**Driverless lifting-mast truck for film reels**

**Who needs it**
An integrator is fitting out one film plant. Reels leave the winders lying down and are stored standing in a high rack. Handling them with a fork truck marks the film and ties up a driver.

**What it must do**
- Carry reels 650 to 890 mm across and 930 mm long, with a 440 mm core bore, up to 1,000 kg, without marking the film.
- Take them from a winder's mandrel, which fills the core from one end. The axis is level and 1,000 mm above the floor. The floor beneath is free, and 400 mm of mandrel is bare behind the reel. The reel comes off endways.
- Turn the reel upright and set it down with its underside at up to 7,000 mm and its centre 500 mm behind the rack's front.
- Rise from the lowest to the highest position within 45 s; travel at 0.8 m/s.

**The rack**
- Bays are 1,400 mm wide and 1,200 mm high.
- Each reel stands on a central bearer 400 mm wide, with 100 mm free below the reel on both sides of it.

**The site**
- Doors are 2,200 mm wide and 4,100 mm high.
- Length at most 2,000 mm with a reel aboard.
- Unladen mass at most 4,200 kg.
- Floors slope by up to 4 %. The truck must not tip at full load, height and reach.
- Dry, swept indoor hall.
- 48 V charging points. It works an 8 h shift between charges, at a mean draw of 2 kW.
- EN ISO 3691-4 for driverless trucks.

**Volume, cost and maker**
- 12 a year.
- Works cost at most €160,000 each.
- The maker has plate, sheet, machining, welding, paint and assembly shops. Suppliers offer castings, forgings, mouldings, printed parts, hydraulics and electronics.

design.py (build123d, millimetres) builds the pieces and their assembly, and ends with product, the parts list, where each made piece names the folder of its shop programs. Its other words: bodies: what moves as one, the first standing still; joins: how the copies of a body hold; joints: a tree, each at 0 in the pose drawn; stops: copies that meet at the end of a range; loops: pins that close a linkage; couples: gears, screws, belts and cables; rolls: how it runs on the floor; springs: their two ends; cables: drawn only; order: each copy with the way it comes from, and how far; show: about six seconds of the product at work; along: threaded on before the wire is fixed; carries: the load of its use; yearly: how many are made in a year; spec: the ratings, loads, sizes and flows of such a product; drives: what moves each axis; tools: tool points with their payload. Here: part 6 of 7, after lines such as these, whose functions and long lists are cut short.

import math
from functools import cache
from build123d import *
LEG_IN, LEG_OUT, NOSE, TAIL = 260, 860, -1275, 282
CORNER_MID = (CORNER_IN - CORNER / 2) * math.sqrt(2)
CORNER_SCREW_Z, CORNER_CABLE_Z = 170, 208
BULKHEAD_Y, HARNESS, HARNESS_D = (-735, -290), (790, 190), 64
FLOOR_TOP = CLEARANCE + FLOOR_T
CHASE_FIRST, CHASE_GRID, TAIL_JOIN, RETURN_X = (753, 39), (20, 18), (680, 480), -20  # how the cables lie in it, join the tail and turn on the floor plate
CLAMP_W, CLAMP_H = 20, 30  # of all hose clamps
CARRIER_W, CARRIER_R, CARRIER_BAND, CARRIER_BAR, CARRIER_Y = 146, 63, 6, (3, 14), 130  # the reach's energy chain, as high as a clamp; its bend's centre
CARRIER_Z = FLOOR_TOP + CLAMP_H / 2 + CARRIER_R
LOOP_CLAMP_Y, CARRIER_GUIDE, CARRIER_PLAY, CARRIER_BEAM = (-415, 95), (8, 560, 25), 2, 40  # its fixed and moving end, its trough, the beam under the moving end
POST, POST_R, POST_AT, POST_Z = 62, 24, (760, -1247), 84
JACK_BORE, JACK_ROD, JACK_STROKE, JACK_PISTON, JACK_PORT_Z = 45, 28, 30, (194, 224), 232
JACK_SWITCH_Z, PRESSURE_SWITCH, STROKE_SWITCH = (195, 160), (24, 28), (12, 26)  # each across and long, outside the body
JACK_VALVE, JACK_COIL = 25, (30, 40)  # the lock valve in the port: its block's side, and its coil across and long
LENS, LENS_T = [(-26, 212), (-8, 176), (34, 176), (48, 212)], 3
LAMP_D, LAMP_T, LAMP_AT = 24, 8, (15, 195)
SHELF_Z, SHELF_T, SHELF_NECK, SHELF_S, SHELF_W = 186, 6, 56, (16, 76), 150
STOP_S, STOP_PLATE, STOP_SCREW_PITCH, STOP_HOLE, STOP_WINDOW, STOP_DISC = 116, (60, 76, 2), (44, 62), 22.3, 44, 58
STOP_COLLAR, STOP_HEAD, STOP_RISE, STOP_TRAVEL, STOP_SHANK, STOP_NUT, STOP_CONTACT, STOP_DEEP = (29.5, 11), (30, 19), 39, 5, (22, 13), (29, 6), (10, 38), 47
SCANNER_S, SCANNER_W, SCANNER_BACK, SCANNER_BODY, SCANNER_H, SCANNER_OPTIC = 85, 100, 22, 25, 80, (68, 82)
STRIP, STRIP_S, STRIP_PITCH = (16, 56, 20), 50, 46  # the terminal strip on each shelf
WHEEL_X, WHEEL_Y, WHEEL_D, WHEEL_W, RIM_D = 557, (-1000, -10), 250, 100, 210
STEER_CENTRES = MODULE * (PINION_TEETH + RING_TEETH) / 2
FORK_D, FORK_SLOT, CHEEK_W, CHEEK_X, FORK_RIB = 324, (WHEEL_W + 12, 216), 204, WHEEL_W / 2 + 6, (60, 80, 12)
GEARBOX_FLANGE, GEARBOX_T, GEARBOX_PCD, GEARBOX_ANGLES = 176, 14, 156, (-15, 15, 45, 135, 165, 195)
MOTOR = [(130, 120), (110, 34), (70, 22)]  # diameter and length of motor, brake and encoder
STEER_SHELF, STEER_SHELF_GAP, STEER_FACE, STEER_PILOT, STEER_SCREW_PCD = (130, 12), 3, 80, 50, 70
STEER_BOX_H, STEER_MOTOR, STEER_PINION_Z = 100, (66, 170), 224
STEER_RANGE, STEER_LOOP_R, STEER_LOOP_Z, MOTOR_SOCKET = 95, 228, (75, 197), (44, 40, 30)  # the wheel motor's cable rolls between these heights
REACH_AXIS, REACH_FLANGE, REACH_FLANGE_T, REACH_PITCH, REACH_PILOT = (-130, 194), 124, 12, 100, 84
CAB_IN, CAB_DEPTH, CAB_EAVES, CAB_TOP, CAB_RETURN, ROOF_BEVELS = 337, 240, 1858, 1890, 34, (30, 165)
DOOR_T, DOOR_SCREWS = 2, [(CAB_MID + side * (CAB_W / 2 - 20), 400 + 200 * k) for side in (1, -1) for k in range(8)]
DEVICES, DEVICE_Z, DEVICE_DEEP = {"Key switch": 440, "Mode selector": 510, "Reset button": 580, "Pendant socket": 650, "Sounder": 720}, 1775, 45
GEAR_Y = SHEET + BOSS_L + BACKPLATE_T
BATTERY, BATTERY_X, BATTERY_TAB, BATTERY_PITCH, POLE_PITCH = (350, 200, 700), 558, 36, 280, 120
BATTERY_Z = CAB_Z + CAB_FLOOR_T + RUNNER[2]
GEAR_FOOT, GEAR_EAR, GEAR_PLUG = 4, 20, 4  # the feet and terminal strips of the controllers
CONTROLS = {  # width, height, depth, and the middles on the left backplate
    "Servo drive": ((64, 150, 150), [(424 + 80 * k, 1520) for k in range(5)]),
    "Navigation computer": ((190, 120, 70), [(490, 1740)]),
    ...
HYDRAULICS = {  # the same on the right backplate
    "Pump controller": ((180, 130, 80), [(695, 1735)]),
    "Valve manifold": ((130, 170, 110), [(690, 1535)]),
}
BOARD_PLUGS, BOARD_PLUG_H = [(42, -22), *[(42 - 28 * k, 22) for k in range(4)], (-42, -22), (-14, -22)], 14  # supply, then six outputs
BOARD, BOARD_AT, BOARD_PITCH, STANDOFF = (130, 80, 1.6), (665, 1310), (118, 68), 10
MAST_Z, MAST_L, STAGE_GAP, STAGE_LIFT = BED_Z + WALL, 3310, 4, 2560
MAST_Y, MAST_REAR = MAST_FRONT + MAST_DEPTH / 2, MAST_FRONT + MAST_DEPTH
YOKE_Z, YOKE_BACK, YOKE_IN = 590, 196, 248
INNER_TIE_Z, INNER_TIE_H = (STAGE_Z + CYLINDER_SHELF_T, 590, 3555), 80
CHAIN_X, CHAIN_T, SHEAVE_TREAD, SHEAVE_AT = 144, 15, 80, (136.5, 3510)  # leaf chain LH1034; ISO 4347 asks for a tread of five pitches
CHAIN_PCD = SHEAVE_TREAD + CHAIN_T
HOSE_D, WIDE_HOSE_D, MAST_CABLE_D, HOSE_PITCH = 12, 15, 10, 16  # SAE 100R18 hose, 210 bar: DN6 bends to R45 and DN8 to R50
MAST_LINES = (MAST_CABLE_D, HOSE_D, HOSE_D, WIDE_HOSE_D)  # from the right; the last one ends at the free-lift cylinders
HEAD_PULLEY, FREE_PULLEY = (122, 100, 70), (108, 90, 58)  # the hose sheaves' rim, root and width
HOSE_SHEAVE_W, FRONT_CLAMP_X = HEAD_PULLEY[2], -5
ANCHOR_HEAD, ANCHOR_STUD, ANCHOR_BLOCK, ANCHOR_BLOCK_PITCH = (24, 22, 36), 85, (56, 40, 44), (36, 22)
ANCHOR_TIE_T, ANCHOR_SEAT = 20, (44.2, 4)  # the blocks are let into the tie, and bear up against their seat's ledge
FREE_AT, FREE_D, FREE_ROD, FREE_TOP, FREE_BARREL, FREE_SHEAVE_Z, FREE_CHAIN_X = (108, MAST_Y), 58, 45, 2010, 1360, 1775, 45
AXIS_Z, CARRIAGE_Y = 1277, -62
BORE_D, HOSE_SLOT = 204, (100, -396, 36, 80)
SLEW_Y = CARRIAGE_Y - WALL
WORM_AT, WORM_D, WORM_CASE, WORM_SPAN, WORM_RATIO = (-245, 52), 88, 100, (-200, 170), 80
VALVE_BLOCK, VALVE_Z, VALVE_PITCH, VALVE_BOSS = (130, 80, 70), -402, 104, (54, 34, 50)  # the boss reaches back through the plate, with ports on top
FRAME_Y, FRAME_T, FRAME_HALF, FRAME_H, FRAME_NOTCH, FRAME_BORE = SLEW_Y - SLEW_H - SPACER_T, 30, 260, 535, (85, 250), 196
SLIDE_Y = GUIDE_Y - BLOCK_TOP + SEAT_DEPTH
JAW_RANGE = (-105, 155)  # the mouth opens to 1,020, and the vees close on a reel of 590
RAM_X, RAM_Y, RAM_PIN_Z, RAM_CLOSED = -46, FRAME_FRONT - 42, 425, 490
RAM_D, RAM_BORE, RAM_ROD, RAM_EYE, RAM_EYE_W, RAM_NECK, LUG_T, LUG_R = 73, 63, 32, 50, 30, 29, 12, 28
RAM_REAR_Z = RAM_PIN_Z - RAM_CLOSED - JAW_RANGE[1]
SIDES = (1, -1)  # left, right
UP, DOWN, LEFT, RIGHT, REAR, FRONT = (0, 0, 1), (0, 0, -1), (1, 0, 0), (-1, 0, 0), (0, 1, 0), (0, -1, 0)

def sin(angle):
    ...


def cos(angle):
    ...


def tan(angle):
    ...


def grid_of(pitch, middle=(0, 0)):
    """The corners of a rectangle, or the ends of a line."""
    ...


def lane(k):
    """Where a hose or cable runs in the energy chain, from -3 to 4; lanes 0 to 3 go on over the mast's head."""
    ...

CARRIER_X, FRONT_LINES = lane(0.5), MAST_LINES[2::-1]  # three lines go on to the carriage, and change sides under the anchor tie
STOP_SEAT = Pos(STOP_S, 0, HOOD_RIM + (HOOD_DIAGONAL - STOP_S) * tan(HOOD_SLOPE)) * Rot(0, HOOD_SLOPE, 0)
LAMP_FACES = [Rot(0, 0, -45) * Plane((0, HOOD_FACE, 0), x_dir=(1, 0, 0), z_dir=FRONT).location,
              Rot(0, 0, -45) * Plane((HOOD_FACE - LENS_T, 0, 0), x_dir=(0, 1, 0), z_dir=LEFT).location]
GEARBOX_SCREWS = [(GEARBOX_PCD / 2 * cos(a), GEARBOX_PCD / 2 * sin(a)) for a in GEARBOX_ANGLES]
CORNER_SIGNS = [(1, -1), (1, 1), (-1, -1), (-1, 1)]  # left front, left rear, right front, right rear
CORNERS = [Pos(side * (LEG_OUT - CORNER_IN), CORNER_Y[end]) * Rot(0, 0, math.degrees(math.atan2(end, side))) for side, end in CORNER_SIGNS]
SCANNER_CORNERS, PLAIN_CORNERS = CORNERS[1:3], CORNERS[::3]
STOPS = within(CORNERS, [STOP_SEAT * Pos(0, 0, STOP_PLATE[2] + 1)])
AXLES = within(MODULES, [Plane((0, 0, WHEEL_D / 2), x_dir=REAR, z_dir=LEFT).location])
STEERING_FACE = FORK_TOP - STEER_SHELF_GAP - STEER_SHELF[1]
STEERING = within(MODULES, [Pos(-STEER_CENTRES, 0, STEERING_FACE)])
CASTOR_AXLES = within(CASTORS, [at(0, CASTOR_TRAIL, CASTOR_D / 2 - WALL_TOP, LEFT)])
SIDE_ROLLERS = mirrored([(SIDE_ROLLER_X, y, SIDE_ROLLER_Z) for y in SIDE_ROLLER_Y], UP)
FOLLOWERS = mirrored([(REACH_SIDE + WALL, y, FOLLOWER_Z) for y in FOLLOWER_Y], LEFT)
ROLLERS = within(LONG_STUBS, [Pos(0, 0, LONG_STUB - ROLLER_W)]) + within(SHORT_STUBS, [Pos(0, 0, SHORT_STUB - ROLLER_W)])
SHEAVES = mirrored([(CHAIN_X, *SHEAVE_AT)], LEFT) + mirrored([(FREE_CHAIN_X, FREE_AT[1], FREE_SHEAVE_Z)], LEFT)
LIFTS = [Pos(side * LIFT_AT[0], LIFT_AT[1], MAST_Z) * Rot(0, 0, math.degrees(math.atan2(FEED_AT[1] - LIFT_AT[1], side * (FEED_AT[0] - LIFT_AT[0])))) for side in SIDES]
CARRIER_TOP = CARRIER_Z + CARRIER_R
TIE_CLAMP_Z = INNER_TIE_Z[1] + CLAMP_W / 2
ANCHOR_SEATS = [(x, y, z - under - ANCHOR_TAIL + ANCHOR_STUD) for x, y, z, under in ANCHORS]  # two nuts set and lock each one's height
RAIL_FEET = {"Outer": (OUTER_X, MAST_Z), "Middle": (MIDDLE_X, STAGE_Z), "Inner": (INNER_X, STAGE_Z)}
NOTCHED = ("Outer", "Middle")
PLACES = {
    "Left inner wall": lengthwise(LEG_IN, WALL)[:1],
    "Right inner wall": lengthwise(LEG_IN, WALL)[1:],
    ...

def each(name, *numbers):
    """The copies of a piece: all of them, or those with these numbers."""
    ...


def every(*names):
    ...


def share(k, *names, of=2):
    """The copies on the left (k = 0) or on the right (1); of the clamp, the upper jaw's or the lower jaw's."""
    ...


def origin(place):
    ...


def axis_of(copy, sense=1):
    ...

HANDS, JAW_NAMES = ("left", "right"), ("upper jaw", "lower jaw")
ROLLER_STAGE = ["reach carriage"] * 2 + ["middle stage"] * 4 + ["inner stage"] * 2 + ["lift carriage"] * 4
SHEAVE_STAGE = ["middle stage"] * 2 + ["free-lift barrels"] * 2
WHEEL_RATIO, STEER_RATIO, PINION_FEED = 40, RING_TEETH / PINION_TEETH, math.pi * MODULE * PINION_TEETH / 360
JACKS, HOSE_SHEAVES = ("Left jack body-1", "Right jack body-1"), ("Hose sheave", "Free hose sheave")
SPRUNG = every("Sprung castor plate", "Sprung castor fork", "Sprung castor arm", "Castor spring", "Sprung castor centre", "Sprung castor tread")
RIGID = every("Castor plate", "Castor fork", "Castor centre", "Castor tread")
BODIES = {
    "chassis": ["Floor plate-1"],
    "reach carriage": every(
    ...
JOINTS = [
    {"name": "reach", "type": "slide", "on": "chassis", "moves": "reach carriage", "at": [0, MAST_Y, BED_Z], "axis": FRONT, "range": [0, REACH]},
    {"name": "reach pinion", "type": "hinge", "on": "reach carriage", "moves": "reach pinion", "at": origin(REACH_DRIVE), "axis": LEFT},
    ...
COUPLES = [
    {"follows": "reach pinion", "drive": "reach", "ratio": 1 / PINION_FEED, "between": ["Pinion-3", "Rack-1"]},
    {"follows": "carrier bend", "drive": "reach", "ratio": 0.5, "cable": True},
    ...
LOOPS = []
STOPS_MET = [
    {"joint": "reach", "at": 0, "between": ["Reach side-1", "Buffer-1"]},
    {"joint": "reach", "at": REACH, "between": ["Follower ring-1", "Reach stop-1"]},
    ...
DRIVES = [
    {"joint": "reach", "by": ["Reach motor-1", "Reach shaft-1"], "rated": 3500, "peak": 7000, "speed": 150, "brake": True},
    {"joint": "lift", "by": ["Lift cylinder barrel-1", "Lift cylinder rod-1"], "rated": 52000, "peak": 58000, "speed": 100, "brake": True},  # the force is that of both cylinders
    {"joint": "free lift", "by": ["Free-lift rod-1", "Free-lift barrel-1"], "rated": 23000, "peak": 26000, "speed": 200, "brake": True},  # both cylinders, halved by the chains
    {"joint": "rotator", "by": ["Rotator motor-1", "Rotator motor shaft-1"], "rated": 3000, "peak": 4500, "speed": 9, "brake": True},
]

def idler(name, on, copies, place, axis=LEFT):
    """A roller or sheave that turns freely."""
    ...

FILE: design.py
for k, hand in enumerate(HANDS):
    n = k + 1
    BODIES |= {
        f"{hand} fork": share(k, "Steering ring outer", "Fork plate", "Fork cheek", "Fork rib", "Fork screw", "Drive motor", "Hub gearbox", "Gearbox screw"),
        f"{hand} steering pinion": [f"Steering shaft-{n}", f"Pinion-{n}", f"Circlip-{n + 6}"],
        f"{hand} wheel": share(k, "Wheel hub", "Wheel rim", "Wheel tread", "Wheel screw"),
        f"{hand} rotor": share(k, "Drive rotor"),
        f"{hand} jack": share(k, "Jack rod", "Jack foot"),
    }
    JOINTS += [
        {"name": f"{hand} steering", "type": "hinge", "on": "chassis", "moves": f"{hand} fork", "at": origin(AXLES[k]), "axis": UP, "range": [-STEER_RANGE, STEER_RANGE]},
        {"name": f"{hand} steering pinion", "type": "hinge", "on": "chassis", "moves": f"{hand} steering pinion", "at": origin(STEERING[k]), "axis": UP},
        {"name": f"{hand} traction", "type": "hinge", "on": f"{hand} fork", "moves": f"{hand} wheel", "at": origin(AXLES[k]), "axis": LEFT},
        {"name": f"{hand} rotor", "type": "hinge", "on": f"{hand} fork", "moves": f"{hand} rotor", "at": origin(AXLES[k]), "axis": LEFT},
        {"name": f"{hand} jack", "type": "slide", "on": "chassis", "moves": f"{hand} jack", "at": [SIDES[k] * POST_AT[0], POST_AT[1], POST_Z], "axis": DOWN, "range": [0, JACK_STROKE]},
        {"name": f"{hand} castor wheel", "type": "hinge", "on": ("left castor arm", "right castor")[k], "moves": f"{hand} castor wheel", "at": origin(CASTOR_AXLES[k]), "axis": LEFT},
    ]
    COUPLES += [
        {"follows": f"{hand} steering pinion", "drive": f"{hand} steering", "ratio": -STEER_RATIO, "between": [f"Pinion-{n}", f"Steering ring outer-{n}"]},
        {"follows": f"{hand} rotor", "drive": f"{hand} traction", "ratio": WHEEL_RATIO, "between": [f"Drive rotor-{n}", f"Wheel hub-{n}"], "unit": True},
    ]
    DRIVES += [
        {"joint": f"{hand} steering", "by": [f"Steering motor-{n}", f"Steering shaft-{n}"], "rated": 330, "peak": 660, "speed": 45, "brake": True},
        {"joint": f"{hand} traction", "by": [f"Drive motor-{n}", f"Drive rotor-{n}"], "rated": 230, "peak": 460, "speed": 450, "brake": True},
        {"joint": f"{hand} jack", "by": [JACKS[k], f"Jack rod-{n}"], "rated": 23000, "peak": 26000, "speed": 20, "brake": True},
    ]
    STOPS_MET += [{"joint": f"{hand} jack", "at": z, "between": [f"Jack rod-{n}", JACKS[k]]} for z in (0, JACK_STROKE)]
    for end, ring, place in zip(("front follower", "follower"), share(k, "Follower ring"), FOLLOWERS[2 * k:]):
        idler(f"{hand} {end}", "reach carriage", [ring], place)
    idler(f"hose sheave {n}", SHEAVE_STAGE[2 * k], each(HOSE_SHEAVES[k]), PLACES[HOSE_SHEAVES[k]][0])

for k, jaw in enumerate(JAW_NAMES):
    barrel, rod = share(k, "Clamp cylinder barrel", "Clamp cylinder rod")
    BODIES[jaw] = share(k, "Guide block", "Slide bar", "Slide bar screw", "Jaw skin", "Jaw rib", "Short jaw rib", "Jaw root", "Jaw web", "Jaw lug", "Jaw pad", "Jaw pad screw",
                        "Lining") + [f"Clamp pin-{2 * k + 2}", f"Circlip-{2 * k + 4}"]
    JOINTS.append({"name": jaw, "type": "slide", "on": "clamp", "moves": jaw, "at": [0, SLIDE_Y, AXIS_Z + SIDES[k] * RAM_PIN_Z], "axis": (0, 0, -SIDES[k]), "range": JAW_RANGE})
    BODIES |= {f"{jaw} cylinder": [barrel], f"{jaw} rod": [rod]}
    rear_pin, rod_pin = ([SIDES[k] * RAM_X, RAM_Y, AXIS_Z + SIDES[k] * z] for z in (RAM_REAR_Z, RAM_PIN_Z))
    JOINTS += [
        {"name": f"{jaw} cylinder", "type": "hinge", "on": "clamp", "moves": f"{jaw} cylinder", "at": rear_pin, "axis": LEFT},
        {"name": f"{jaw} rod", "type": "slide", "on": f"{jaw} cylinder", "moves": f"{jaw} rod", "at": rod_pin, "axis": (0, 0, -SIDES[k])},
    ]
    LOOPS.append({"between": [f"{jaw} rod", jaw], "at": rod_pin, "axis": LEFT})
    STOPS_MET += [{"joint": jaw, "at": z, "between": [rod, barrel]} for z in JAW_RANGE]
    DRIVES.append({"joint": jaw, "by": [barrel, rod], "rated": (18000, 32000)[k], "peak": (21000, 37000)[k], "speed": 30, "brake": True})  # the lower jaw carries the reel as well
BODIES["lower jaw"] += ["Reel-1"]  # the reel is gripped between both jaws, and stands on the end bars when upright

for n, place in enumerate(STOPS, 1):
    name, head = f"stop button {n}", f"Stop button head-{n}"
    BODIES[name] = [head]
    JOINTS.append({"name": name, "type": "slide", "on": "chassis", "moves": name, "at": origin(place), "axis": axis_of(head, -1), "range": [0, STOP_TRAVEL], "holds_by": [head, f"Stop button body-{n}"]})
for n, (stage, place) in enumerate(zip(ROLLER_STAGE, ROLLERS), 1):
    idler(f"mast roller {n}", stage, [f"Roller outer ring-{n}"], place)
for n, place in enumerate(SIDE_ROLLERS, 1):
    idler(f"side roller {n}", "reach carriage", [f"Side roller ring-{n}"], place, UP)
for n, (stage, place) in enumerate(zip(SHEAVE_STAGE, SHEAVES), 1):
    idler(f"chain sheave {n}", stage, [f"Sheave-{n}", f"Sheave bush-{n}"], place)


# Joins. Welds are fillets with a throat of half the thinner piece, and 8 at most; they run all round the jaws' roots, lugs and cylinder brackets.
# No fillet lies in a roller's way: the rails' webs are welded through and ground out with the tracks, and each stub has a groove weld 7 deep behind its web.
# The brackets' welds are dressed flush where the keepers seat. Before painting, each weldment's seams are cleaned, and the cut edges that still lie open are broken to EDGE_BREAK with a flap disc.

def joined(how, host, *copies):
    return [[copy, host, how] for copy in copies]


def paired(how, copies, hosts):
    """Each host takes an equal share of the copies, in order."""
    return [[copy, hosts[k * len(hosts) // len(copies)], how] for k, copy in enumerate(copies)]


INNER_WALLS, NOSE_PLATES, DECKS, CABINETS = (every(f"Left {name}", f"Right {name}") for name in ("inner wall", "nose plate", "deck", "cabinet"))
BACKPLATES = every("Control backplate", "Pump backplate")
CORNER_NAMES = [copy for k in (0, 1) for copy in share(k, "Front corner plate", "Rear corner plate")]
STUB_HOSTS = every("Outer web", "Middle web", "Middle web", "Inner web") + each("Carriage side", 1, 1, 2, 2)
GUSSET_STRAPS = every("Left gusset strap", "Right gusset strap")
STUBS, PINS = every("Long stub", "Short stub"), every("Long sheave pin", "Short sheave pin", "Clamp pin")
REAR_FLANGES = {stage: [f"{stage} flange-1", f"Mirrored {stage.lower()} flange-2"] for stage in NOTCHED} | {"Inner": each("Inner flange", 1, 4)}
FRONT_FLANGES = {stage: [f"Mirrored {stage.lower()} flange-1", f"{stage} flange-2"] for stage in NOTCHED} | {"Inner": each("Inner flange", 3, 2)}

JOINS = [
    *joined("weld", "Tail plate-1", "Floor plate-1", *INNER_WALLS, *every("Top plate", "Rear corner plate", "Tail skid")),
    *joined("weld", "Floor plate-1", *INNER_WALLS, *each("Carrier guide")),
    *paired("weld", each("Hood shelf"), CORNER_NAMES),
    *joined("weld", "Bed-1", *every("Reach side", "Reach web")),
    *joined("weld", "Head beam-1", *each("Sheave cheek")),
    *joined("weld", "Inner tie-1", "Cylinder shelf-1"),
    *joined("weld", "Middle tie-1", "Wire arm-1"),
    *joined("weld", "Carriage plate-1", *each("Carriage side")),
    *joined("weld", "Clamp frame-1", *every("Frame lug", "Scanner mount")),
    *joined("weld", "Box back-1", "Yoke-2", *every("Box side", "Box yoke")),
    *paired("weld", STUBS, STUB_HOSTS),
    *paired("press", each("Roller inner ring"), STUBS),
    *paired("press", each("Thrust pad"), STUBS),
    *paired("press", PINS, each("Sheave cheek", 1, 3) + [f"{lug}-{n}" for lug, n in (("Frame lug", 2), ("Jaw lug", 1), ("Frame lug", 4), ("Jaw lug", 3))]),
    *paired("press", each("Sheave bush"), each("Sheave")),
    *paired("press", each("Hood insert"), each("Hood")),
    *paired("press", each("Dowel"), every("Bed", "Carriage plate", "Slewing ring", "Spacer ring")),
    *joined("press", "Bed-1", *each("Lift cylinder barrel")),
    *joined("crimp", "Link pipe-1", *each("Free-lift rod")),  # the pipes' ends have cutting rings and union nuts
    *paired("crimp", each("Feed pipe"), each("Feed elbow")),
    *joined("crimp", "Feed tee-1", *each("Feed pipe")),
    *paired("press", each("Harness bush"), each("Bulkhead")),
    *paired("press", each("Corner bush"), CORNER_NAMES),
    *paired("press", each("Door nut"), CABINETS),
    *joined("press", CABINETS[0], *each("Panel nut")),
    *paired("press", each("Niche nut"), CABINETS),
    *paired("glue", each("Cable duct"), each("Cabinet floor")),
    *paired("snap", each("Circlip"), PINS + every("Steering shaft", "Reach shaft")),
    *paired("glue", each("Lens"), each("Hood")),
    *paired("glue", each("Indicator lamp"), each("Lens")),
    *paired("glue", each("Light strip"), CABINETS),
    *paired("glue", each("Lining"), each("Jaw pad")),
    *[["Reel-1", lining, "rests"] for lining in share(1, "Lining")],
]
for k in (0, 1):
    n = k + 1
    JOINS += [
        *joined("weld", INNER_WALLS[k], *share(k, "Bulkhead", "Steering ledge", "Nose bevel")),
        *joined("weld", f"Side wall-{n}", *share(k, "Bulkhead", "Front corner plate", "Rear corner plate")),
        *joined("weld", f"Top plate-{n}", INNER_WALLS[k], NOSE_PLATES[k], DECKS[k], *share(k, "Side wall", "Bulkhead", "Nose bevel", "Jack cap")),
        *joined("weld", f"Belly plate-{n}", INNER_WALLS[k], *share(k, "Side wall", "Bulkhead")),
        *joined("weld", NOSE_PLATES[k], f"Nose bevel-{n}"),
        *joined("weld", f"Fork plate-{n}", *share(k, "Fork cheek", "Fork rib")),
        *joined("weld", f"Fork cheek-{n}", *share(k, "Fork rib")),
        *joined("weld", f"Reach side-{n}", *every("Reach tie", "Reach web", "Carrier beam"), *share(k, "Roller lug")),
        *joined("weld", CABINETS[k], *share(k, "Cabinet floor", "Cabinet roof")),
        *joined("weld", f"Gusset plate-{n}", GUSSET_STRAPS[k], f"Gusset foot-{n}"),
        *joined("weld", f"Stay plate-{n}", f"Stay strap-{n}"),
        *joined("weld", BACKPLATES[k], *share(k, "Backplate boss")),
        *[join for stage in RAIL_FEET for join in joined("weld", f"{stage} web-{n}", REAR_FLANGES[stage][k], FRONT_FLANGES[stage][k])],
        *joined("weld", REAR_FLANGES["Outer"][k], *each("Yoke"), *share(k, "Yoke web", "Box side", "Rail stiffener")),
        *joined("weld", f"Rail stiffener-{n}", *each("Box yoke"), *share(k, "Cylinder bracket")),
        *joined("weld", f"Box side-{n}", "Yoke-2", *each("Box yoke")),
        *joined("weld", f"Yoke web-{n}", *each("Yoke")),
        *joined("weld", f"Bracket web-{n}", *share(k, "Cylinder bracket")),
        *joined("weld", REAR_FLANGES["Middle"][k], *every("Middle tie", "Head tie"), f"Keeper strip-{n}"),
        *joined("weld", REAR_FLANGES["Inner"][k], *every("Inner tie", "Anchor tie", "Cylinder shelf", "Anchor beam")),
        *joined("weld", "Cylinder shelf-1", f"Inner web-{n}", FRONT_FLANGES["Inner"][k]),
        *joined("weld", f"End bar shank-{n}", f"End bar-{n}"),
        *joined("weld", f"Jaw skin-{n}", *share(k, "Jaw rib", "Short jaw rib")),
        *joined("weld", f"Jaw root-{n}", *share(k, "Jaw rib", "Jaw lug")),
        *joined("weld", f"Jaw web-{n}", *share(k, "Jaw rib")),
        *paired("weld", share(k, "Slide bar"), share(k, "Jaw rib")),
    ]


# Order of assembly

def put(way, travel, *copies):
    """One copy a step."""
    return [{"put": [copy], "from": way, "travel": travel} for copy in copies]


def together(way, travel, *copies):
    """The parts of one bought unit, or copies that don't touch."""
    return [{"put": list(copies), "from": way, "travel": travel}]


def steered(path, *copies):
    return [{"put": list(copies), "path": path}]


def first(*copies):
    return [{"put": list(copies)}]


def axially(travel, *copies):
    """Screws, nuts and pins go on along their own axes; those that point the same way share a step."""
    ways = dict.fromkeys(axis_of(copy) for copy in copies)
    return [{"put": [copy for copy in copies if axis_of(copy) == way], "from": way, "travel": travel} for way in ways]


def group(name, *stages):
    return [{"group": name, "steps": [step for stage in stages for step in stage]}]


def fitted(name, way, travel, *stages):
    """Built aside, then put in as one."""
    return group(name, *stages) + put(way, travel, f"@{name}")


def with_rollers(*numbers):
    """Stubs are welded in; then the rollers are pressed on, and the thrust pads pressed in over as many shims as leave their play."""
    steps = [step for n in numbers for step in axially(45, STUBS[n - 1])]
    for n in numbers:
        way = axis_of(STUBS[n - 1])
        steps += together(way, 30, f"Roller inner ring-{n}", f"Roller outer ring-{n}") + put(way, 20, f"Thrust shim-{n}", f"Thrust pad-{n}")
    return steps


def rails(stage, ways, travel):
    """Each rail is welded up and ground by itself, and then put in."""
    rail = lambda k: first(f"{stage} web-{k + 1}") + put(REAR, 30, REAR_FLANGES[stage][k]) + put(FRONT, 30, FRONT_FLANGES[stage][k])
    return [step for k, way in enumerate(ways) for step in fitted(f"{stage.lower()} rail {k + 1}", way, travel, rail(k))]


def bushed(n):
    return group(f"sheave {n}", first(f"Sheave-{n}"), axially(40, f"Sheave bush-{n}"))


def anchored(*numbers):
    return [step for n in numbers for step in fitted(f"anchor {n}", UP, 90, first(f"Chain anchor-{n}"), put(DOWN, 70, f"Anchor lock nut-{n}")) + put(DOWN, 40, f"Anchor nut-{n}")]


def clamped(k):
    return axially(40, every("Hose clamp", "Front hose clamp")[k]) + axially(50, *share(k, "Hose clamp screw", of=3))


OUTWARD, INWARD = (LEFT, RIGHT), (RIGHT, LEFT)
DIAGONALS = [(side, end, 0) for side, end in CORNER_SIGNS]


def leg_steps(k):
    out = OUTWARD[k]
    return [
        *put(out, 700, INNER_WALLS[k], *share(k, "Steering ledge", "Bulkhead", "Side wall")),
        *put(DOWN, 300, *share(k, "Nose bevel"), NOSE_PLATES[k], *CORNER_NAMES[2 * k:2 * k + 2]),
        *put(UP, 100, f"Top plate-{k + 1}", DECKS[k], *share(k, "Jack cap", "Plinth")),
        *put(DOWN, 300, *share(k, "Ballast plate")), *axially(100, *share(k, "Ballast washer")), *axially(300, *share(k, "Ballast screw")),
        *put(DOWN, 100, f"Belly plate-{k + 1}"),
        *[step for n in (2 * k, 2 * k + 1) for step in put(DIAGONALS[n], 100, f"Hood shelf-{n + 1}", f"Corner bush-{n + 1}")],
        *axially(25, *share(k, "Harness bush")),
    ]


def running_gear_steps(k):
    n, hand = k + 1, HANDS[k]
    return [
        *fitted(f"{hand} jack", DOWN, 300, first(JACKS[k], f"Jack rod-{n}"), put(DOWN, 40, f"Jack foot-{n}"), axially(20, *share(k, "Jack valve", "Jack pressure switch", "Jack stroke switch"))),
        *axially(60, *share(k, "Jack screw")), *put(FRONT, 100, f"Nose bar-{n}"), *axially(60, *share(k, "Nose bar bolt", "Nose bar screw")),
        *together(DOWN, 300, *share(k, "Steering ring inner", "Steering ring outer")), *axially(300, *share(k, "Steering ring screw")),
        *fitted(f"{hand} steering drive", DOWN, 300, first(*share(k, "Steering motor", "Steering shaft")), put(UP, 70, f"Steering shelf-{n}"), axially(40, *share(k, "Steering motor screw")),
                put(UP, 60, f"Pinion-{n}", f"Circlip-{n + 6}")),
        *axially(300, *share(k, "Steering shelf screw")),
        *fitted(f"{hand} fork", DOWN, 300, first(f"Fork plate-{n}"), put(DOWN, 200, *share(k, "Fork cheek", "Fork rib"))), *axially(300, *share(k, "Fork screw")),
        *fitted(f"{hand} wheel drive", DOWN, 350, first(*share(k, "Hub gearbox", "Wheel hub", "Drive motor", "Drive rotor")),
                together(INWARD[k], 120, *share(k, "Wheel rim", "Wheel tread")), axially(80, *share(k, "Wheel screw"))),
        *[step for screw, (y, _) in zip(share(k, "Gearbox screw"), GEARBOX_SCREWS)
          for step in steered([[SIDES[k] * 45, 0, 0], [0, round(SIDES[k] * (math.copysign(GEARBOX_PCD / 2, y) - y)), 0], [0, 0, -300]], screw)],
        *together(DOWN, 350, *(SPRUNG, RIGID)[k]), *axially(300, *share(k, "Castor screw")),
        *put(UP, 100, *share(k, "Rail packer", "Reach rail")), *axially(20, *share(k, "Rail washer")), *axially(70, *share(k, "Rail bolt")),
    ]


def cabinet_steps(k):
    n, hand, door_nuts = k + 1, HANDS[k], share(k, "Door nut") + each("Panel nut") * (k == 0)
    return [
        *fitted(f"{hand} cabinet", UP, 100, first(CABINETS[k]), *[steered([[10 * v for v in axis_of(nuts[0])], [0, 0, -CAB_TOP]], *nuts) for nuts in (door_nuts, share(k, "Niche nut"))],
                put(DOWN, 50, f"Cabinet floor-{n}"), put(UP, 50, f"Cabinet roof-{n}")),
        *axially(60, *share(k, "Cabinet floor screw")), *steered([[0, 0, 70], [-SIDES[k] * 60, 0, 0], [0, 250, 0]], f"Cable duct-{n}"),
        *fitted(f"{hand} gusset", UP, 100, first(f"Gusset plate-{n}"), put(INWARD[k], 30, GUSSET_STRAPS[k], f"Gusset foot-{n}")),
        *fitted(f"{hand} stay", UP, 100, first(f"Stay strap-{n}"), put(OUTWARD[k], 30, f"Stay plate-{n}")),
        *axially(40, *share(k, "Gusset screw", "Gusset foot screw")),
        *[step for nut, way in zip(share(k, "Gusset nut"), (-1, -1, 1)) for step in steered([[0, 40, 0], [SIDES[k] * way * 60, 0, 0], [0, 300, 0]], nut)],
        *steered([[-SIDES[k] * 80, 0, 0], [0, 200, 0]], f"Light strip-{n}"),
        *steered([[0, 0, 10], [0, 300, 0]], *share(k, "Battery runner")), *steered([[0, 0, 30], [0, 300, 0]], *share(k, "Runner screw")),
        *fitted(f"{hand} backplate", REAR, 300, first(BACKPLATES[k]), together(FRONT, 30, *share(k, "Backplate boss"))),
        *axially(40, *share(k, "Backplate screw")), *put(REAR, 300, f"Battery-{n}"), *axially(300, *share(k, "Battery screw")),
        *put(REAR, 50, f"Battery bar-{n}"), *steered([[0, 0, 30], [0, 50, 0]], *share(k, "Battery bar screw")),
    ]


def jaw_steps(k):
    """The cylinder goes in before the guide rails, the jaw after them."""
    n, left, right = k + 1, OUTWARD[k], INWARD[k]
    rear_pin, rod_pin = share(k, "Clamp pin")
    rear_clip, rod_clip = each("Circlip", 2 * k + 3, 2 * k + 4)
    return [
        *together(FRONT, 200, *share(k, "Clamp cylinder barrel", "Clamp cylinder rod")), *axially(70, rear_pin), *put(left, 12, rear_clip),
    ], [
        *group(JAW_NAMES[k], first(f"Jaw skin-{n}"), put((DOWN, UP)[k], 200, *share(k, "Jaw rib", "Short jaw rib", "Jaw web", "Jaw root")),
               put(REAR, 100, *share(k, "Slide bar", "Jaw lug")), put((DOWN, UP)[k], 100, f"Jaw pad-{n}"), axially(30, *share(k, "Jaw pad screw")), axially(30, *share(k, "Lining"))),
        *steered([[0, -5, 0], [0, 0, SIDES[k] * 20], [0, -200, 0]], f"@{JAW_NAMES[k]}"),
        *axially(70, *share(k, "Slide bar screw")), *steered([[SIDES[k] * 70, 0, 0], [0, 0, SIDES[k] * 200]], rod_pin), *put(right, 12, rod_clip),
    ]


def corner_steps(k):
    n, stop = k + 1, axis_of(f"Stop plate-{k + 1}")
    lenses, lamps = share(k, "Lens", of=4), share(k, "Indicator lamp", of=4)
    inward = [axis_of(lenses[0]), axis_of(lenses[1], -1)]
    return [
        *group(f"stop button {n}", first(f"Stop plate-{n}"), put(stop, 10, f"Stop disc-{n}"),
               together(stop, 20, *share(k, "Stop button body", "Stop button head", of=4)), put([-v for v in stop], 20, *share(k, "Stop button nut", "Stop button contacts", of=4))),
        *fitted(f"hood {n}", DIAGONALS[k], 250, first(f"Hood-{n}"), together(DOWN, 60, *share(k, "Hood insert", of=4)),
                *[put([-v for v in way], 20, lens) + put(way, 20, lamp) for way, lens, lamp in zip(inward, lenses, lamps)],
                put(stop, 80, f"@stop button {n}"), axially(20, *share(k, "Stop plate screw", of=4))),
        *axially(30, *share(k, "Hood screw", of=4)),
    ]


REACH_STEPS = [
    *together(UP, 50, *each("Carrier guide")), *put(UP, 200, "Loop clamp-1", "Cable carrier-1"), *axially(60, *share(0, "Loop clamp screw")),
    *put(RIGHT, 100, "Rack-1"), *axially(30, *each("Rack washer")), *axially(60, *each("Rack screw")), *together(FRONT, 60, *each("Buffer")),
    *fitted("reach carriage", FRONT, 1700, first("Bed-1"), put(DOWN, 250, *every("Reach side", "Reach web", "Reach tie", "Carrier beam")), axially(20, *each("Reach web screw")),
            put(UP, 200, "Loop clamp-2"), axially(200, *share(1, "Loop clamp screw")), together(DOWN, 30, *each("Roller shoe")), axially(40, *each("Shoe screw")),
            *[together(OUTWARD[k], 50, *share(k, "Roller lug")) + together(OUTWARD[k], 80, *share(k, "Follower stud", "Follower ring")) for k in (0, 1)],
            *[steered([[0, 0, 40], [side * 120, 0, 0]], f"Side roller stud-{n}", f"Side roller ring-{n}") for n, side in enumerate((1, 1, -1, -1), 1)], axially(30, *each("Side roller nut")),
            axially(50, *each("Follower washer")), axially(40, *each("Follower nut")[::2]), axially(40, *each("Follower nut")[1::2])),
    *put(RIGHT, 100, "Reach stop-1"), *axially(60, *each("Reach stop screw")),
    *together(UP, 100, "Height encoder-1", "Mast sensor-1", *each("Dowel", 1, 2)), *axially(100, *every("Height encoder screw", "Mast sensor screw")),
    *group("reach drive", first("Reach motor-1", "Reach shaft-1"), put(LEFT, 40, "Pinion-3", "Circlip-9")),
    *steered([[-60, 0, 0], [0, 0, 300]], "@reach drive"),
    *[step for screw, (_, y) in zip(each("Reach motor screw"), grid_of((REACH_PITCH, REACH_PITCH))) for step in steered([[-45, 0, 0], [0, math.copysign(10, y), 0], [0, 0, 300]], screw)],
]
CONTROL_STEPS = [
    *together(REAR, 300, *every(*CONTROLS, *HYDRAULICS, "Power unit", "Standoff")), *put(REAR, 300, "Distribution board-1"),
    *axially(300, *every("Controller screw", "Power unit screw", "Board screw")),
    *put(REAR, 100, "Charging contacts-1"), *axially(60, *each("Charging contact screw")),
]
FREE_LIFT_STEPS = [
    *bushed(3), *bushed(4),
    *fitted("free lift", FRONT, 150, first(*share(0, "Free-lift rod", "Free-lift barrel")), put(RIGHT, 150, "Free-lift axle-1", "@sheave 3", "Free hose sheave-1", "@sheave 4"),
            together(RIGHT, 100, *share(1, "Free-lift rod", "Free-lift barrel")), put(FRONT, 60, "Cross tie-1"), axially(40, *each("Cross tie screw")),
            steered([[0, 0, 40], [0, -100, 0]], "Link pipe-1")),
    *axially(60, *each("Free-lift screw")),
]
INNER_STEPS = [
    *first("Cylinder shelf-1"), *put(UP, 100, *every("Inner tie", "Anchor tie", "Anchor beam")), *anchored(5, 6), *clamped(2),
    *rails("Inner", OUTWARD, 100), *with_rollers(7, 8), *axially(40, *each("Carriage stop", 1, 3)), *FREE_LIFT_STEPS,
    *fitted("lift carriage", UP, MAST_L, first("Carriage plate-1"), together(REAR, 150, *each("Carriage side")), with_rollers(9, 10, 11, 12),
            put(REAR, 150, "Distance sensor-1"), axially(40, *each("Distance sensor screw"))),
    *axially(40, *each("Carriage stop", 2, 4)),
    *[step for n in (1, 2) for step in group(f"chain lug {n}", first(f"Carriage chain lug-{n}"), anchored(n + 6)) + steered([[0, 0, -90], [0, -150, 0]], f"@chain lug {n}")],
    *axially(50, *each("Chain lug screw")),
]
MIDDLE_STEPS = [
    *first("Middle tie-1"), *put(REAR, 50, "Wire arm-1"), *rails("Middle", (FRONT, FRONT), 150),
    *put(REAR, 50, "Head tie-1", *each("Keeper strip")), *with_rollers(3, 4, 5, 6),
    *fitted("inner stage", DOWN, MAST_L + 50, INNER_STEPS),
    *together(REAR, 60, *each("Anchor block")), *axially(60, *each("Anchor block screw")), *anchored(3, 4), *clamped(1),
]
MAST_STEPS = [
    *fitted("mast", UP, 1700, first("Yoke-1"), rails("Outer", (FRONT, FRONT), 150),
            put(REAR, 200, *every("Yoke web"), "Yoke-2", *every("Rail stiffener", "Box side", "Box yoke", "Box back", "Cylinder bracket", "Bracket web")),
            with_rollers(1, 2), clamped(0), fitted("middle stage", DOWN, MAST_L + 50, MIDDLE_STEPS),
            *[fitted(f"keeper {n}", REAR, 150, first(f"Keeper-{n}"), put(FRONT, 30, f"Keeper pad-{n}"), axially(30, f"Keeper pad screw-{n}")) for n in (1, 2)],
            axially(20, *each("Keeper washer")), axially(50, *each("Keeper screw"))),
    *[step for screw in every("Mast washer", "Mast screw") for step in steered([[0, 0, 70], [0, 300, 0]], screw)],
    *[step for k in (0, 1) for step in together(UP, MAST_L + 50, *share(k, "Lift cylinder barrel", "Lift cylinder rod"))], *anchored(1, 2),
    *[step for k in (0, 1) for step in steered([[round(15 * v, 3) for v in Plane(LIFTS[k]).x_dir], [0, 300, 0]], f"Feed elbow-{k + 1}")],
    *group("feed pipes", first("Feed tee-1"), together(UP, 30, *each("Feed pipe"))), *steered([[0, 0, 230], [0, 300, 0]], "@feed pipes"),
    *fitted("head beam", UP, 250, first("Head beam-1"), together(DOWN, 50, *each("Sheave cheek"))),
    *axially(60, *every("Head beam screw", "Rod nut")), *bushed(1), *bushed(2), *[step for n in (2, 1) for step in steered([[0, 0, 10], [0, 150, 0]], f"@sheave {n}")],
    *axially(70, "Short sheave pin-1"), *put(REAR, 150, "Hose sheave-1"), *steered([[-130, 0, 0], [0, 200, 0]], "Long sheave pin-1"),
    *[step for k in (0, 1) for step in steered([[SIDES[k] * 8, 0, 0], [0, 150, 0]], f"Circlip-{k + 1}")],
]
CLAMP_STEPS = [
    *axially(40, *each("Dowel", 3, 4)), *together(FRONT, 150, *every("Slewing housing", "Slewing ring", "Worm case", "Worm")), *axially(120, *each("Slewing drive screw")),
    *together(LEFT, 100, *every("Rotator motor", "Rotator motor shaft")), *axially(200, *each("Rotator motor screw")),
    *put(FRONT, 100, "Carriage valve block-1", *each("Dowel", 5, 6)), *axially(110, *each("Valve block screw")),
    *fitted("spacer ring", FRONT, 100, first("Spacer ring-1"), axially(40, *each("Dowel", 7, 8))),
    *fitted("clamp frame", FRONT, 200, first("Clamp frame-1"), together(FRONT, 80, *each("Frame lug")), put(LEFT, 100, "Scanner mount-1", "Head scanner-1"), axially(40, *each("Head scanner screw")),
            *[fitted(f"end bar {n}", REAR, 100, first(f"End bar shank-{n}"), put(LEFT, 50, f"End bar-{n}")) for n in (1, 2)], axially(80, *each("End bar screw"))),
    *axially(130, *each("Clamp frame screw")), *jaw_steps(0)[0], *jaw_steps(1)[0], *together(FRONT, 50, *each("Guide rail")), *axially(40, *each("Guide rail screw")),
    *together(UP, 350, *each("Guide block", 1, 3, 6, 8)), *together(DOWN, 350, *each("Guide block", 2, 4, 5, 7)),
    *jaw_steps(0)[1], *jaw_steps(1)[1], *put(RIGHT, 1000, "Reel-1"),
]
COVER_STEPS = [
    *[step for k, hand in enumerate(("Left", "Right")) for step in put(OUTWARD[k], 250, f"{hand} skirt-1") + put(DIAGONALS[2 * k + 1], 100, f"{hand} hatch-1")],
    *steered([[0, 0, 12], [0, -300, 0], [0, 0, 60]], *each("Leg lid")), *together(UP, 60, *every("Left leg cover", "Right leg cover")),
    *axially(30, *every("Cover screw", "Skirt screw", "Corner screw", "Nose screw")),
    *[step for k in (0, 1) for step in put(DIAGONALS[k + 1], 200, f"Scanner guard-{k + 1}") + axially(40, *share(k, "Guard screw")) + put(DIAGONALS[k + 1], 200, f"Floor scanner-{k + 1}")],
    *axially(30, *every("Floor scanner screw", "Terminal strip")), *axially(30, *each("Terminal strip screw")), *[step for k in range(4) for step in corner_steps(k)],
    *put(REAR, 100, "Niche panel-1"),  # its screws are tightened with the mast reached out
    *[step for k in (0, 1) for step in steered([[-SIDES[k] * 18, 0, 0], [0, 0, CAB_TOP]], *share(k, "Niche screw"))],
    *fitted("control panel", REAR, 80, first("Control panel-1"), axially(60, *every(*DEVICES)), together(FRONT, 50, *each("Device nut"))),
    *[step for k, door in enumerate(every("Control door", "Door"))
      for step in fitted(f"{HANDS[k]} door", REAR, 80, first(door), axially(20, *share(k, "Door handle")), axially(20, *share(k, "Door handle screw")))],
    *axially(30, *every("Door screw", "Panel screw")),
]
ORDER = [
    *first("Floor plate-1"), *put(REAR, 50, "Tail plate-1", *each("Tail skid")), *leg_steps(0), *leg_steps(1), *running_gear_steps(0), *running_gear_steps(1),
    *REACH_STEPS, *cabinet_steps(0), *cabinet_steps(1), *CONTROL_STEPS, *MAST_STEPS, *CLAMP_STEPS, *COVER_STEPS,
]


# Cables, hoses and chains

def cable(d, finish, *way):
    """Straight runs between rounded corners, whose radius may follow a corner's z. A body's name stands before the points that it carries."""
    body, points, radii = "chassis", [], []
    for item in way:
        if isinstance(item, str):
            body = item
        else:
            x, y, z, *radius = item
            points.append((body, Vector(x, y, z)))
            radii += radius or [BEND_RADII.get((d, finish), 3.3 * d)]
    runs = [b - a for (_, a), (_, b) in zip(points, points[1:])]
    reach = [0, *[max(radius * tan(a.get_angle(b) / 2), d) for a, b, radius in zip(runs, runs[1:], radii[1:])], 0]
    room = [min(1, run.length / (a + b + 1e-6)) for run, a, b in zip(runs, reach, reach[1:])]
    reach = [t * min(room[max(k - 1, 0):k + 1]) for k, t in enumerate(reach)]
    through = []
    for k, run in enumerate(runs):
        heading = run.normalized()
        for (body, corner), back in ((points[k], reach[k]), (points[k + 1], -reach[k + 1])):
            spot = corner + heading * back
            if not through or math.dist(through[-1][1], tuple(spot)) > 1:
                through.append([body, [round(v, 1) for v in spot], [round(v, 3) for v in heading]])
    return {"d": d, "finish": finish, "through": through}


def unit_of(name, k=0):
    """A controller's middle (x, z) and its size."""
    size, middles = (CONTROLS | HYDRAULICS)[name]
    return (middles[k][0] * (1 if name in CONTROLS else -1), middles[k][1]), size


def plug(name, end, dx, y, lead, k=0):
    """A terminal at a controller's top (end = 1) or bottom (-1), and the first corner of its cable."""
    (x, z), size = unit_of(name, k)
    z += end * (size[1] / 2 + GEAR_PLUG)
    return [(x + dx, y, z), (x + dx, y, z + end * lead)]

def face_plug(name, dx, dz, lead, k=0):
    (x, z), size = unit_of(name, k)
    y = GEAR_Y + size[2] + 10
    return [(x + dx, y, z - size[1] / 4 + dz), (x + dx, y + lead, z - size[1] / 4 + dz)]


def side_plug(name, way, y, dz):
    """A terminal or port in a controller's side, toward +x (way = 1) or -x."""
    (x, z), size = unit_of(name)
    return x + way * size[0] / 2, y, z + dz


def board_plug(k, lead):
    """The distribution board's plugs stand in two rows; their cables leave toward the door."""
    x, z = BOARD_AT[0] - BOARD_PLUGS[k][0], BOARD_AT[1] + BOARD_PLUGS[k][1]
    y = GEAR_Y + STANDOFF + BOARD[2] + BOARD_PLUG_H
    return [(x, y, z), (x, y + lead, z)]


def device_plug(name, lead):
    y = CAB_DEPTH + DOOR_T - DEVICE_DEEP
    return [(DEVICES[name], y, DEVICE_Z), (DEVICES[name], y - lead, DEVICE_Z)]


def pole(side, sign, angle, lead):
    """A lug on a battery's plus (1) or minus (-1) pole, which points outboard and so many degrees to the rear."""
    x, y, z = BATTERY_X - sign * POLE_PITCH / 2, GEAR_Y + 0.75 * BATTERY[1], BATTERY_Z + BATTERY[2] + 11
    return [(side * (x + r * cos(angle)), y + r * sin(angle), z) for r in (14, 14 + lead)]


def pole_top(side, sign, lead):
    x, y, z = pole(side, sign, 0, -14)[1]
    return [(x, y, z + 9), (x, y, z + 9 + lead)]


def slot(side, column, row, z):
    """A place in the cable way at a cabinet's outer side."""
    return side * (CHASE_FIRST[0] + CHASE_GRID[0] * column), CHASE_FIRST[1] + CHASE_GRID[1] * row, z


def down(side, start, column, row, z):
    """From the start's last corner across to the cable way, and down it to z."""
    return [*start, slot(side, column, row, start[-1][2]), slot(side, column, row, z)]


def to_tail(side, start, column, row, turn, y, z):
    """Down the cable way, round at the height turn, and into a lane (y, z) along the tail."""
    return [*down(side, start, column, row, turn), (side * TAIL_JOIN[0], y, turn), (side * TAIL_JOIN[1], y, z), (side * LEG_IN, y, z)]


def over_tail(lane_at, left, right):
    """From the left cabinet to the right one; each is its start, column, row and the height of its turn."""
    return to_tail(1, *left, *lane_at) + to_tail(-1, *right, *lane_at)[::-1]


def along_leg(side, u, w):
    """Through both bulkheads, so far outboard of the bushes' middle and above it."""
    return [(side * (HARNESS[0] + u), y, HARNESS[1] + w) for y in (BULKHEAD_Y[1] + 60, BULKHEAD_Y[0] - 40)]


def to_right_leg(way, turn_x, u, w):
    """From the tail's lane forward, outboard of the castor."""
    _, y, z = way[-1]
    return [*way, (-turn_x, y, z), (-HARNESS[0] - u, 100, z), *along_leg(-1, u, w)]


def through_carrier(k, side, *way):
    """To the tail, forward on the floor plate, back through the energy chain's fixed end, and round its bend to the reach carriage."""
    (_, y, z), x, low = (tail := to_tail(side, *way))[-1], lane(k), FLOOR_TOP + CLAMP_H / 2
    back, radius, bend = 2 * RETURN_X - x, x - RETURN_X, CARRIER_Y + CARRIER_R
    turn = LOOP_CLAMP_Y[0] - CLAMP_W - radius
    return [*tail, (back, y, z), (back, 130, z), (back, -20, low), (back, turn, low, radius), (x, turn, low, radius),
            "carrier bend", (x, bend, low, CARRIER_R), (x, bend, CARRIER_TOP, CARRIER_R), "reach carriage", (x, LOOP_CLAMP_Y[1] + CLAMP_W / 2, CARRIER_TOP)]


def through_bed(k, y):
    """From the energy chain's moving end back and up through the bed's window, to rise at y."""
    front, knee = LOOP_CLAMP_Y[1] - CLAMP_W / 2 - 52, CARRIER_TOP + 80
    return [(lane(k), front, CARRIER_TOP), (lane(k), front, knee), (lane(k), y, knee + (y - front) / tan(55))]


def over_sheave(body, x, y, z, radius):
    return [body, (x, y + radius, z + radius, radius), (x, y - radius, z + radius, radius)]


def over_head(k):
    """Through the clamp on the upper yoke, over the head's hose sheave and down to the clamp behind the anchor tie."""
    x, rear = lane(k), YOKE_BACK - CLAMP_H / 2
    return [*through_bed(k, rear), (x, rear, YOKE_Z + 80), *over_sheave("middle stage", x, *SHEAVE_AT, (HEAD_PULLEY[1] + MAST_LINES[k]) / 2),
            "inner stage", (x, MAST_REAR + CLAMP_H / 2, TIE_CLAMP_Z + 80)]


def to_carriage(k):
    """On under the anchor tie, up through its front clamp, over the free lift's sheave and into the valve block's boss."""
    x, u, front, radius = lane(k), HOSE_PITCH * (1 - k), MAST_REAR - ANCHOR_TIE_T - CLAMP_H / 2, (FREE_PULLEY[1] + MAST_LINES[k]) / 2
    half = math.hypot(x - u - FRONT_CLAMP_X, ANCHOR_TIE_T + CLAMP_H) / 2
    dip = INNER_TIE_Z[1] - 5 - half
    return [*over_head(k), (x, MAST_REAR + CLAMP_H / 2, dip, half), (u + FRONT_CLAMP_X, front, dip, half), (u + FRONT_CLAMP_X, front, TIE_CLAMP_Z + 80),
            *over_sheave("free-lift barrels", u, FREE_AT[1], FREE_SHEAVE_Z, radius), "lift carriage", (u, FREE_AT[1] - radius, BLOCK_MID)]


def block_port(side, y, z, x):
    """A port in the carriage valve block's side, and the first corner."""
    return ["lift carriage", (side * VALVE_BLOCK[0] / 2, y, BLOCK_MID + z), (side * x, y, BLOCK_MID + z)]


def through_rotator(side, level, u, z):
    """From the valve block through its slot, up behind the carriage plate, and forward through the rotator's bore to (u, z)."""
    x, port, behind, entry = side * (HOSE_SLOT[0] + 7 * level - 8), 24 - 16 * level, CARRIAGE_Y + 17 + 5 * (level % 2), AXIS_Z + z
    inner = side * (70 + 8 * level)
    return [*block_port(side, BLOCK_Y + 4, port, abs(x)), (x, behind, BLOCK_MID + port), (x, behind, AXIS_Z - 200), (inner, behind, entry - 60),
            (inner, behind, entry), (inner, SLEW_Y - 10, entry), "clamp", (u, FRAME_Y + 10, entry)]


def to_ram(k, level, d, finish, along, z):
    """Between the two cylinders, and round into a port or the transducer's socket."""
    way = SIDES[k]
    x, end, bow = way * RAM_X, AXIS_Z + way * (RAM_REAR_Z + along), RAM_Y - RAM_D / 2 - 42
    return cable(d, finish, *through_rotator(-way, level, 0, way * z), (0, bow, AXIS_Z + way * z), (x, bow, end), (x, RAM_Y - RAM_D / 2 - 10 * (finish != HOSE), end))


def steering_loop(k):
    """A loop that rolls round the steering ring: out below the motor, up, and back above it into its socket."""
    (low, high), socket = STEER_LOOP_Z, CHEEK_X + MOTOR[0][1] + MOTOR[1][1] / 2
    spot = lambda r, angle, z: (SIDES[k] * (WHEEL_X + r * cos(angle)), WHEEL_Y[1 - k] + r * sin(angle), z)
    return [spot(STEER_LOOP_R + 20, -14, low), f"{HANDS[k]} fork", spot(STEER_LOOP_R + 6, -40, low), spot(STEER_LOOP_R + 6, -66, low), spot(socket + 14, -72, high), spot(socket + 4, -42, high),
            (SIDES[k] * (WHEEL_X + socket), WHEEL_Y[1 - k] - 60, high), (SIDES[k] * (WHEEL_X + socket), WHEEL_Y[1 - k] - MOTOR_SOCKET[0] / 2, high)]


def steering_socket(k):
    x, y = SIDES[k] * (WHEEL_X - STEER_CENTRES), WHEEL_Y[1 - k] - SIDES[k] * (STEER_FACE / 2 + STEER_MOTOR[1] - 25)
    top = STEERING_FACE + STEER_FACE / 2 - STEER_BOX_H + STEER_MOTOR[0] / 2 + 14
    return [(SIDES[k] * (WHEEL_X - 100), y - SIDES[k] * 60, top + 50), (x, y, top + 50), (x, y, top)]


def in_corner(k, *points):
    return [(CORNERS[k] * Pos(p)).position for p in points]


def through_corner(k, inside, t, z):
    """Through the corner's bush, so far beside its middle and above it."""
    t -= CORNER_SIGNS[k][0] * CORNER_SIGNS[k][1] * CORNER_MID
    return in_corner(k, *[(s, t, CORNER_CABLE_Z + z) for s in (-inside, 16)])


def to_strip(k, inside, t, z):
    way = through_corner(k, inside, t, z)
    return way + in_corner(k, (STRIP_S - STRIP[0] / 2, 0.8 * t - CORNER_SIGNS[k][0] * CORNER_SIGNS[k][1] * CORNER_MID, CORNER_CABLE_Z + z - 3))


def scanner_socket(k, t):
    return in_corner(k, (STRIP_S, t, CORNER_CABLE_Z + 3), (SCANNER_S + 5, t, CORNER_CABLE_Z + 3), (SCANNER_S + 5, t, SHELF_Z))


def stop_terminal(block, end, lead):
    """A wire's way into one of the stop button's two contact blocks, and its first corner."""
    return [(STOP_SEAT * Pos(block * STOP_CONTACT[0] / 2, end * (STOP_CONTACT[1] / 2 + out), STOP_PLATE[2] + 9 - STOP_DEEP)).position for out in (0, lead)]


def corner_leads(k):
    """From a corner's terminal strip to the stop button's four terminals, both lamps, and, where the corner has them, the scanner and the jack's switches and valve."""
    face, leads = STRIP_S + STRIP[0] / 2, []
    for way, lamp_face, depth in zip(SIDES, LAMP_FACES, (LENS_T + LAMP_T, -LAMP_T)):
        for block, t, lead in ((-1, 4, 8), (1, 9, 11)):
            leads.append(cable(2, GREY_CABLE, *in_corner(k, (face, way * t, 200), (face + 8, way * t, 200), (face + 22, way * (17 + lead), 198), *stop_terminal(block, way, lead)[::-1])))
        lamp = [(lamp_face * Pos(*LAMP_AT, depth + way * z)).position for z in (14, 0)]
        leads.append(cable(3, GREY_CABLE, *in_corner(k, (STRIP_S + 4, way * (STRIP_PITCH / 2 - 4), 202), (STRIP_S + 4, way * 46, 202), (84, way * 50, 200), *lamp)))
    if CORNERS[k] in SCANNER_CORNERS:
        leads.append(cable(5, GREY_CABLE, *in_corner(k, (face, 14, 208), (face + 10, 14, 208), (SCANNER_S - 3, 36, 208), (SCANNER_S - 3, 36, SHELF_Z))))
    if CORNER_SIGNS[k][1] < 0:
        x = CORNER_SIGNS[k][0] * POST_AT[0]
        for (_, length), z, lead, way in zip((PRESSURE_SWITCH, STROKE_SWITCH), JACK_SWITCH_Z, (24, 30), SIDES):
            end = POST_AT[1] + POST / 2 + length
            leads.append(cable(4, GREY_CABLE, (x, end, z), (x, end + lead, z), *to_strip(k, 48, 0, 6 * way)))
        end = POST_AT[1] + POST / 2 + JACK_VALVE + JACK_COIL[1]
        leads.append(cable(4, GREY_CABLE, (x, end, JACK_PORT_Z), (x, end + 18, JACK_PORT_Z), (x * 1.05, end + 18, JACK_PORT_Z), *to_strip(k, 40, 4.6 * CORNER_SIGNS[k][0], 4.8)))
    return leads


def manifold_hose(column, row, dz):
    """Its start, column and row: it leaves the manifold's outer side."""
    return [side_plug("Valve manifold", -1, slot(-1, column, row, 0)[1], dz)], column, row


def to_jack(side, x):
    """Inboard of the valve's coil, and round into its block."""
    bow, port = side * (POST_AT[0] - 55), POST_AT[1] + (POST + JACK_VALVE) / 2
    return [(side * x, -880, HARNESS[1] + 22), (side * x, -1070, HARNESS[1] + 22), (bow, -1130, JACK_PORT_Z), (bow, port, JACK_PORT_Z), (side * (POST_AT[0] - JACK_VALVE / 2), port, JACK_PORT_Z)]


HOSE, CHAIN, PLUS, MINUS, MOTOR_CABLE, GREY_CABLE, DATA = "black rubber", "blackened steel", "#b02020 plastic", "black plastic", "#3a3a3a plastic", "#4a4a4a plastic", "#2e6b3a plastic"
BEND_RADII = {(HOSE_D, HOSE): 45, (WIDE_HOSE_D, HOSE): 50}
BLOCK_Y, BLOCK_MID = SLEW_Y - VALVE_BLOCK[2] / 2, AXIS_Z + VALVE_Z
WORM_Y, WORM_Z = SLEW_Y - WORM_AT[1], AXIS_Z + WORM_AT[0]

# Supply. Two LiFePO4 packs in parallel, each with its own fuse, give 48 V and 460 Ah. The chassis is no conductor.
# 48 V rail, 35 mm2: plus pole, 200 A fuse, isolator (its handle stands outside the door), contactor 1, then the five servo drives and the pump controller; all return to the minus poles.
#   It carries 130 A when driving and 160 A when lifting, which exclude each other, and 260 A for the seconds of a start.
#   Drives 1 and 2: left and right wheel motor, 50 A, 100 A peak, 10 mm2 in a 20 mm cable.   Drives 3 and 4: left and right steering motor, 12 A, 24 A peak, 1.5 mm2 in 12 mm.
#   Drive 5: reach motor, 20 A, 40 A peak, 2.5 mm2 in 14 mm.   Pump controller: the power unit's motor, 150 A, 35 mm2.
#   Each servo motor has one hybrid cable for its phases, its 24 V brake and its encoder; the drive switches the brake.
# Charging, 150 A: the tail's contacts are dead until contactor 2 joins them to the isolator.
# 24 V rail, 15 A: the converter, fed from behind the isolator through a 15 A fuse, and the distribution board, whose six fused plugs also carry the CAN bus:
#   1 navigation computer, 1.7 A.   2 safety controller with the contactors' coils, the control panel, both floor scanners, the jacks' switches, eight lamps and the left light strip, 2.7 A,
#   and through the valve relay all eleven valves' coils (three at a time), 3 A.   3 the drives' logic and brakes, 3 A.
#   4 the carriage's fieldbus node with the rotator's encoder, the distance sensor, both jaws' transducers and the head scanner, 0.8 A.
#   5 pump controller and the right light strip, 0.6 A.   6 height encoder and mast sensor, 0.2 A.
# Ethernet joins both floor scanners and, through the mast terminals, the head scanner to the navigation computer.
# Stop circuit: each corner's terminal strip brings its stop button's two channels, its scanner's two outputs and its jack's switches and valve to the safety controller on cores of their own.
#   A stop drops contactor 1, the drives' enable and the valve relay. The coils have no other plus than the relay's contacts, so every valve shuts, the lowering valve too,
#   and the spring brakes close; check valves keep the mast up, the jacks down and the jaws closed. Only the key switch and the reset button start it again.
#   The mast reaches out only while both jacks' pressure switches are closed and their stroke switches show that neither piston has run out; it may always come back.
# Jacks: they go down through the reducer, at 14 bar or 2.2 kN each, which seats the feet and can't lift the empty nose (17 bar at least); the switches close at 8 bar.
#   Each jack's own valve then locks it, and the load builds up its pressure. To raise them, both these coils and the manifold's "jacks up" are on, and the springs push the oil back.
# Lowering: the stages' and the free lift's oil returns through the compensated proportional valve, which the pump controller ramps from a creep of 5 mm/s to the rated speed, whatever the load.
#   While a reel is taken or set down at height, the reach drive follows the lift pressure, and takes back the mast's bend.
# Travel: the wheel drives ramp at 0.5 m/s2 with the mast closed, and creep with it raised.
# Oil, 180 bar: the power unit's 24 l tank feeds the manifold, and this the lift cylinders (103 bar, 10.1 l, 24 l/min), the free lift (106 bar, 3.3 l, 19 l/min in DN8), the jacks,
#   and the carriage valve block for the rotator (125 bar), the upper jaw (80 bar, relief at 90) and the lower jaw (140 bar, relief at 160). The lower jaw is set by
#   its transducer to the reel's radius and locked; the upper jaw then grips by pressure.
#   The free lift and the stages rise in turn, each through its own seat valve; the pump controller stops the stages when the lift pressure sensor reads 148 bar.
CABLES = [
    *[cable(CHAIN_T, CHAIN, bodies[0], (side * start[0], start[1], start[2] + ANCHOR_HEAD[2]), *over_sheave(bodies[1], side * start[0], *sheave, CHAIN_PCD / 2), bodies[2],
          (side * end[0], end[1], end[2] + ANCHOR_HEAD[2]))
      for start, end, sheave, bodies in ((*ANCHOR_SEATS[:2], SHEAVE_AT, ("reach carriage", "middle stage", "inner stage")),
                                       (*ANCHOR_SEATS[2:], (FREE_AT[1], FREE_SHEAVE_Z), ("inner stage", "free-lift barrels", "lift carriage"))) for side in SIDES],
    *[cable(CARRIER_BAND, MINUS, body, (x, y + CLAMP_W / 2, z + w), "carrier bend", (x, CARRIER_Y, z + w))
      for body, y, z in zip(("chassis", "reach carriage"), LOOP_CLAMP_Y, (CARRIER_Z - CARRIER_R, CARRIER_TOP)) for x, w in grid_of((CARRIER_W - CARRIER_BAND, CLAMP_H - CARRIER_BAND), (CARRIER_X, 0))],
    # 48 V
    cable(12, PLUS, *pole_top(1, 1, 81), *face_plug("Main fuse", 0, 0, 40)[::-1]),
    cable(12, PLUS, *plug("Main fuse", 1, 0, 50, 41), *plug("Isolator", 1, -26, 78, 41)[::-1]),
    cable(12, PLUS, *plug("Isolator", -1, 22, 97, 42), *plug("Contactor", -1, 2, 94, 42)[::-1]),
    cable(12, PLUS, *plug("Contactor", 1, 13, 101, 57), (650, 190, 1300), *face_plug("Servo drive", -19, -10, 44, 4)[::-1]),
    cable(12, MINUS, *pole_top(1, -1, 52), (630, 170, 1240), (442, 225, 1300), *face_plug("Servo drive", -16, 11, 43)[::-1]),
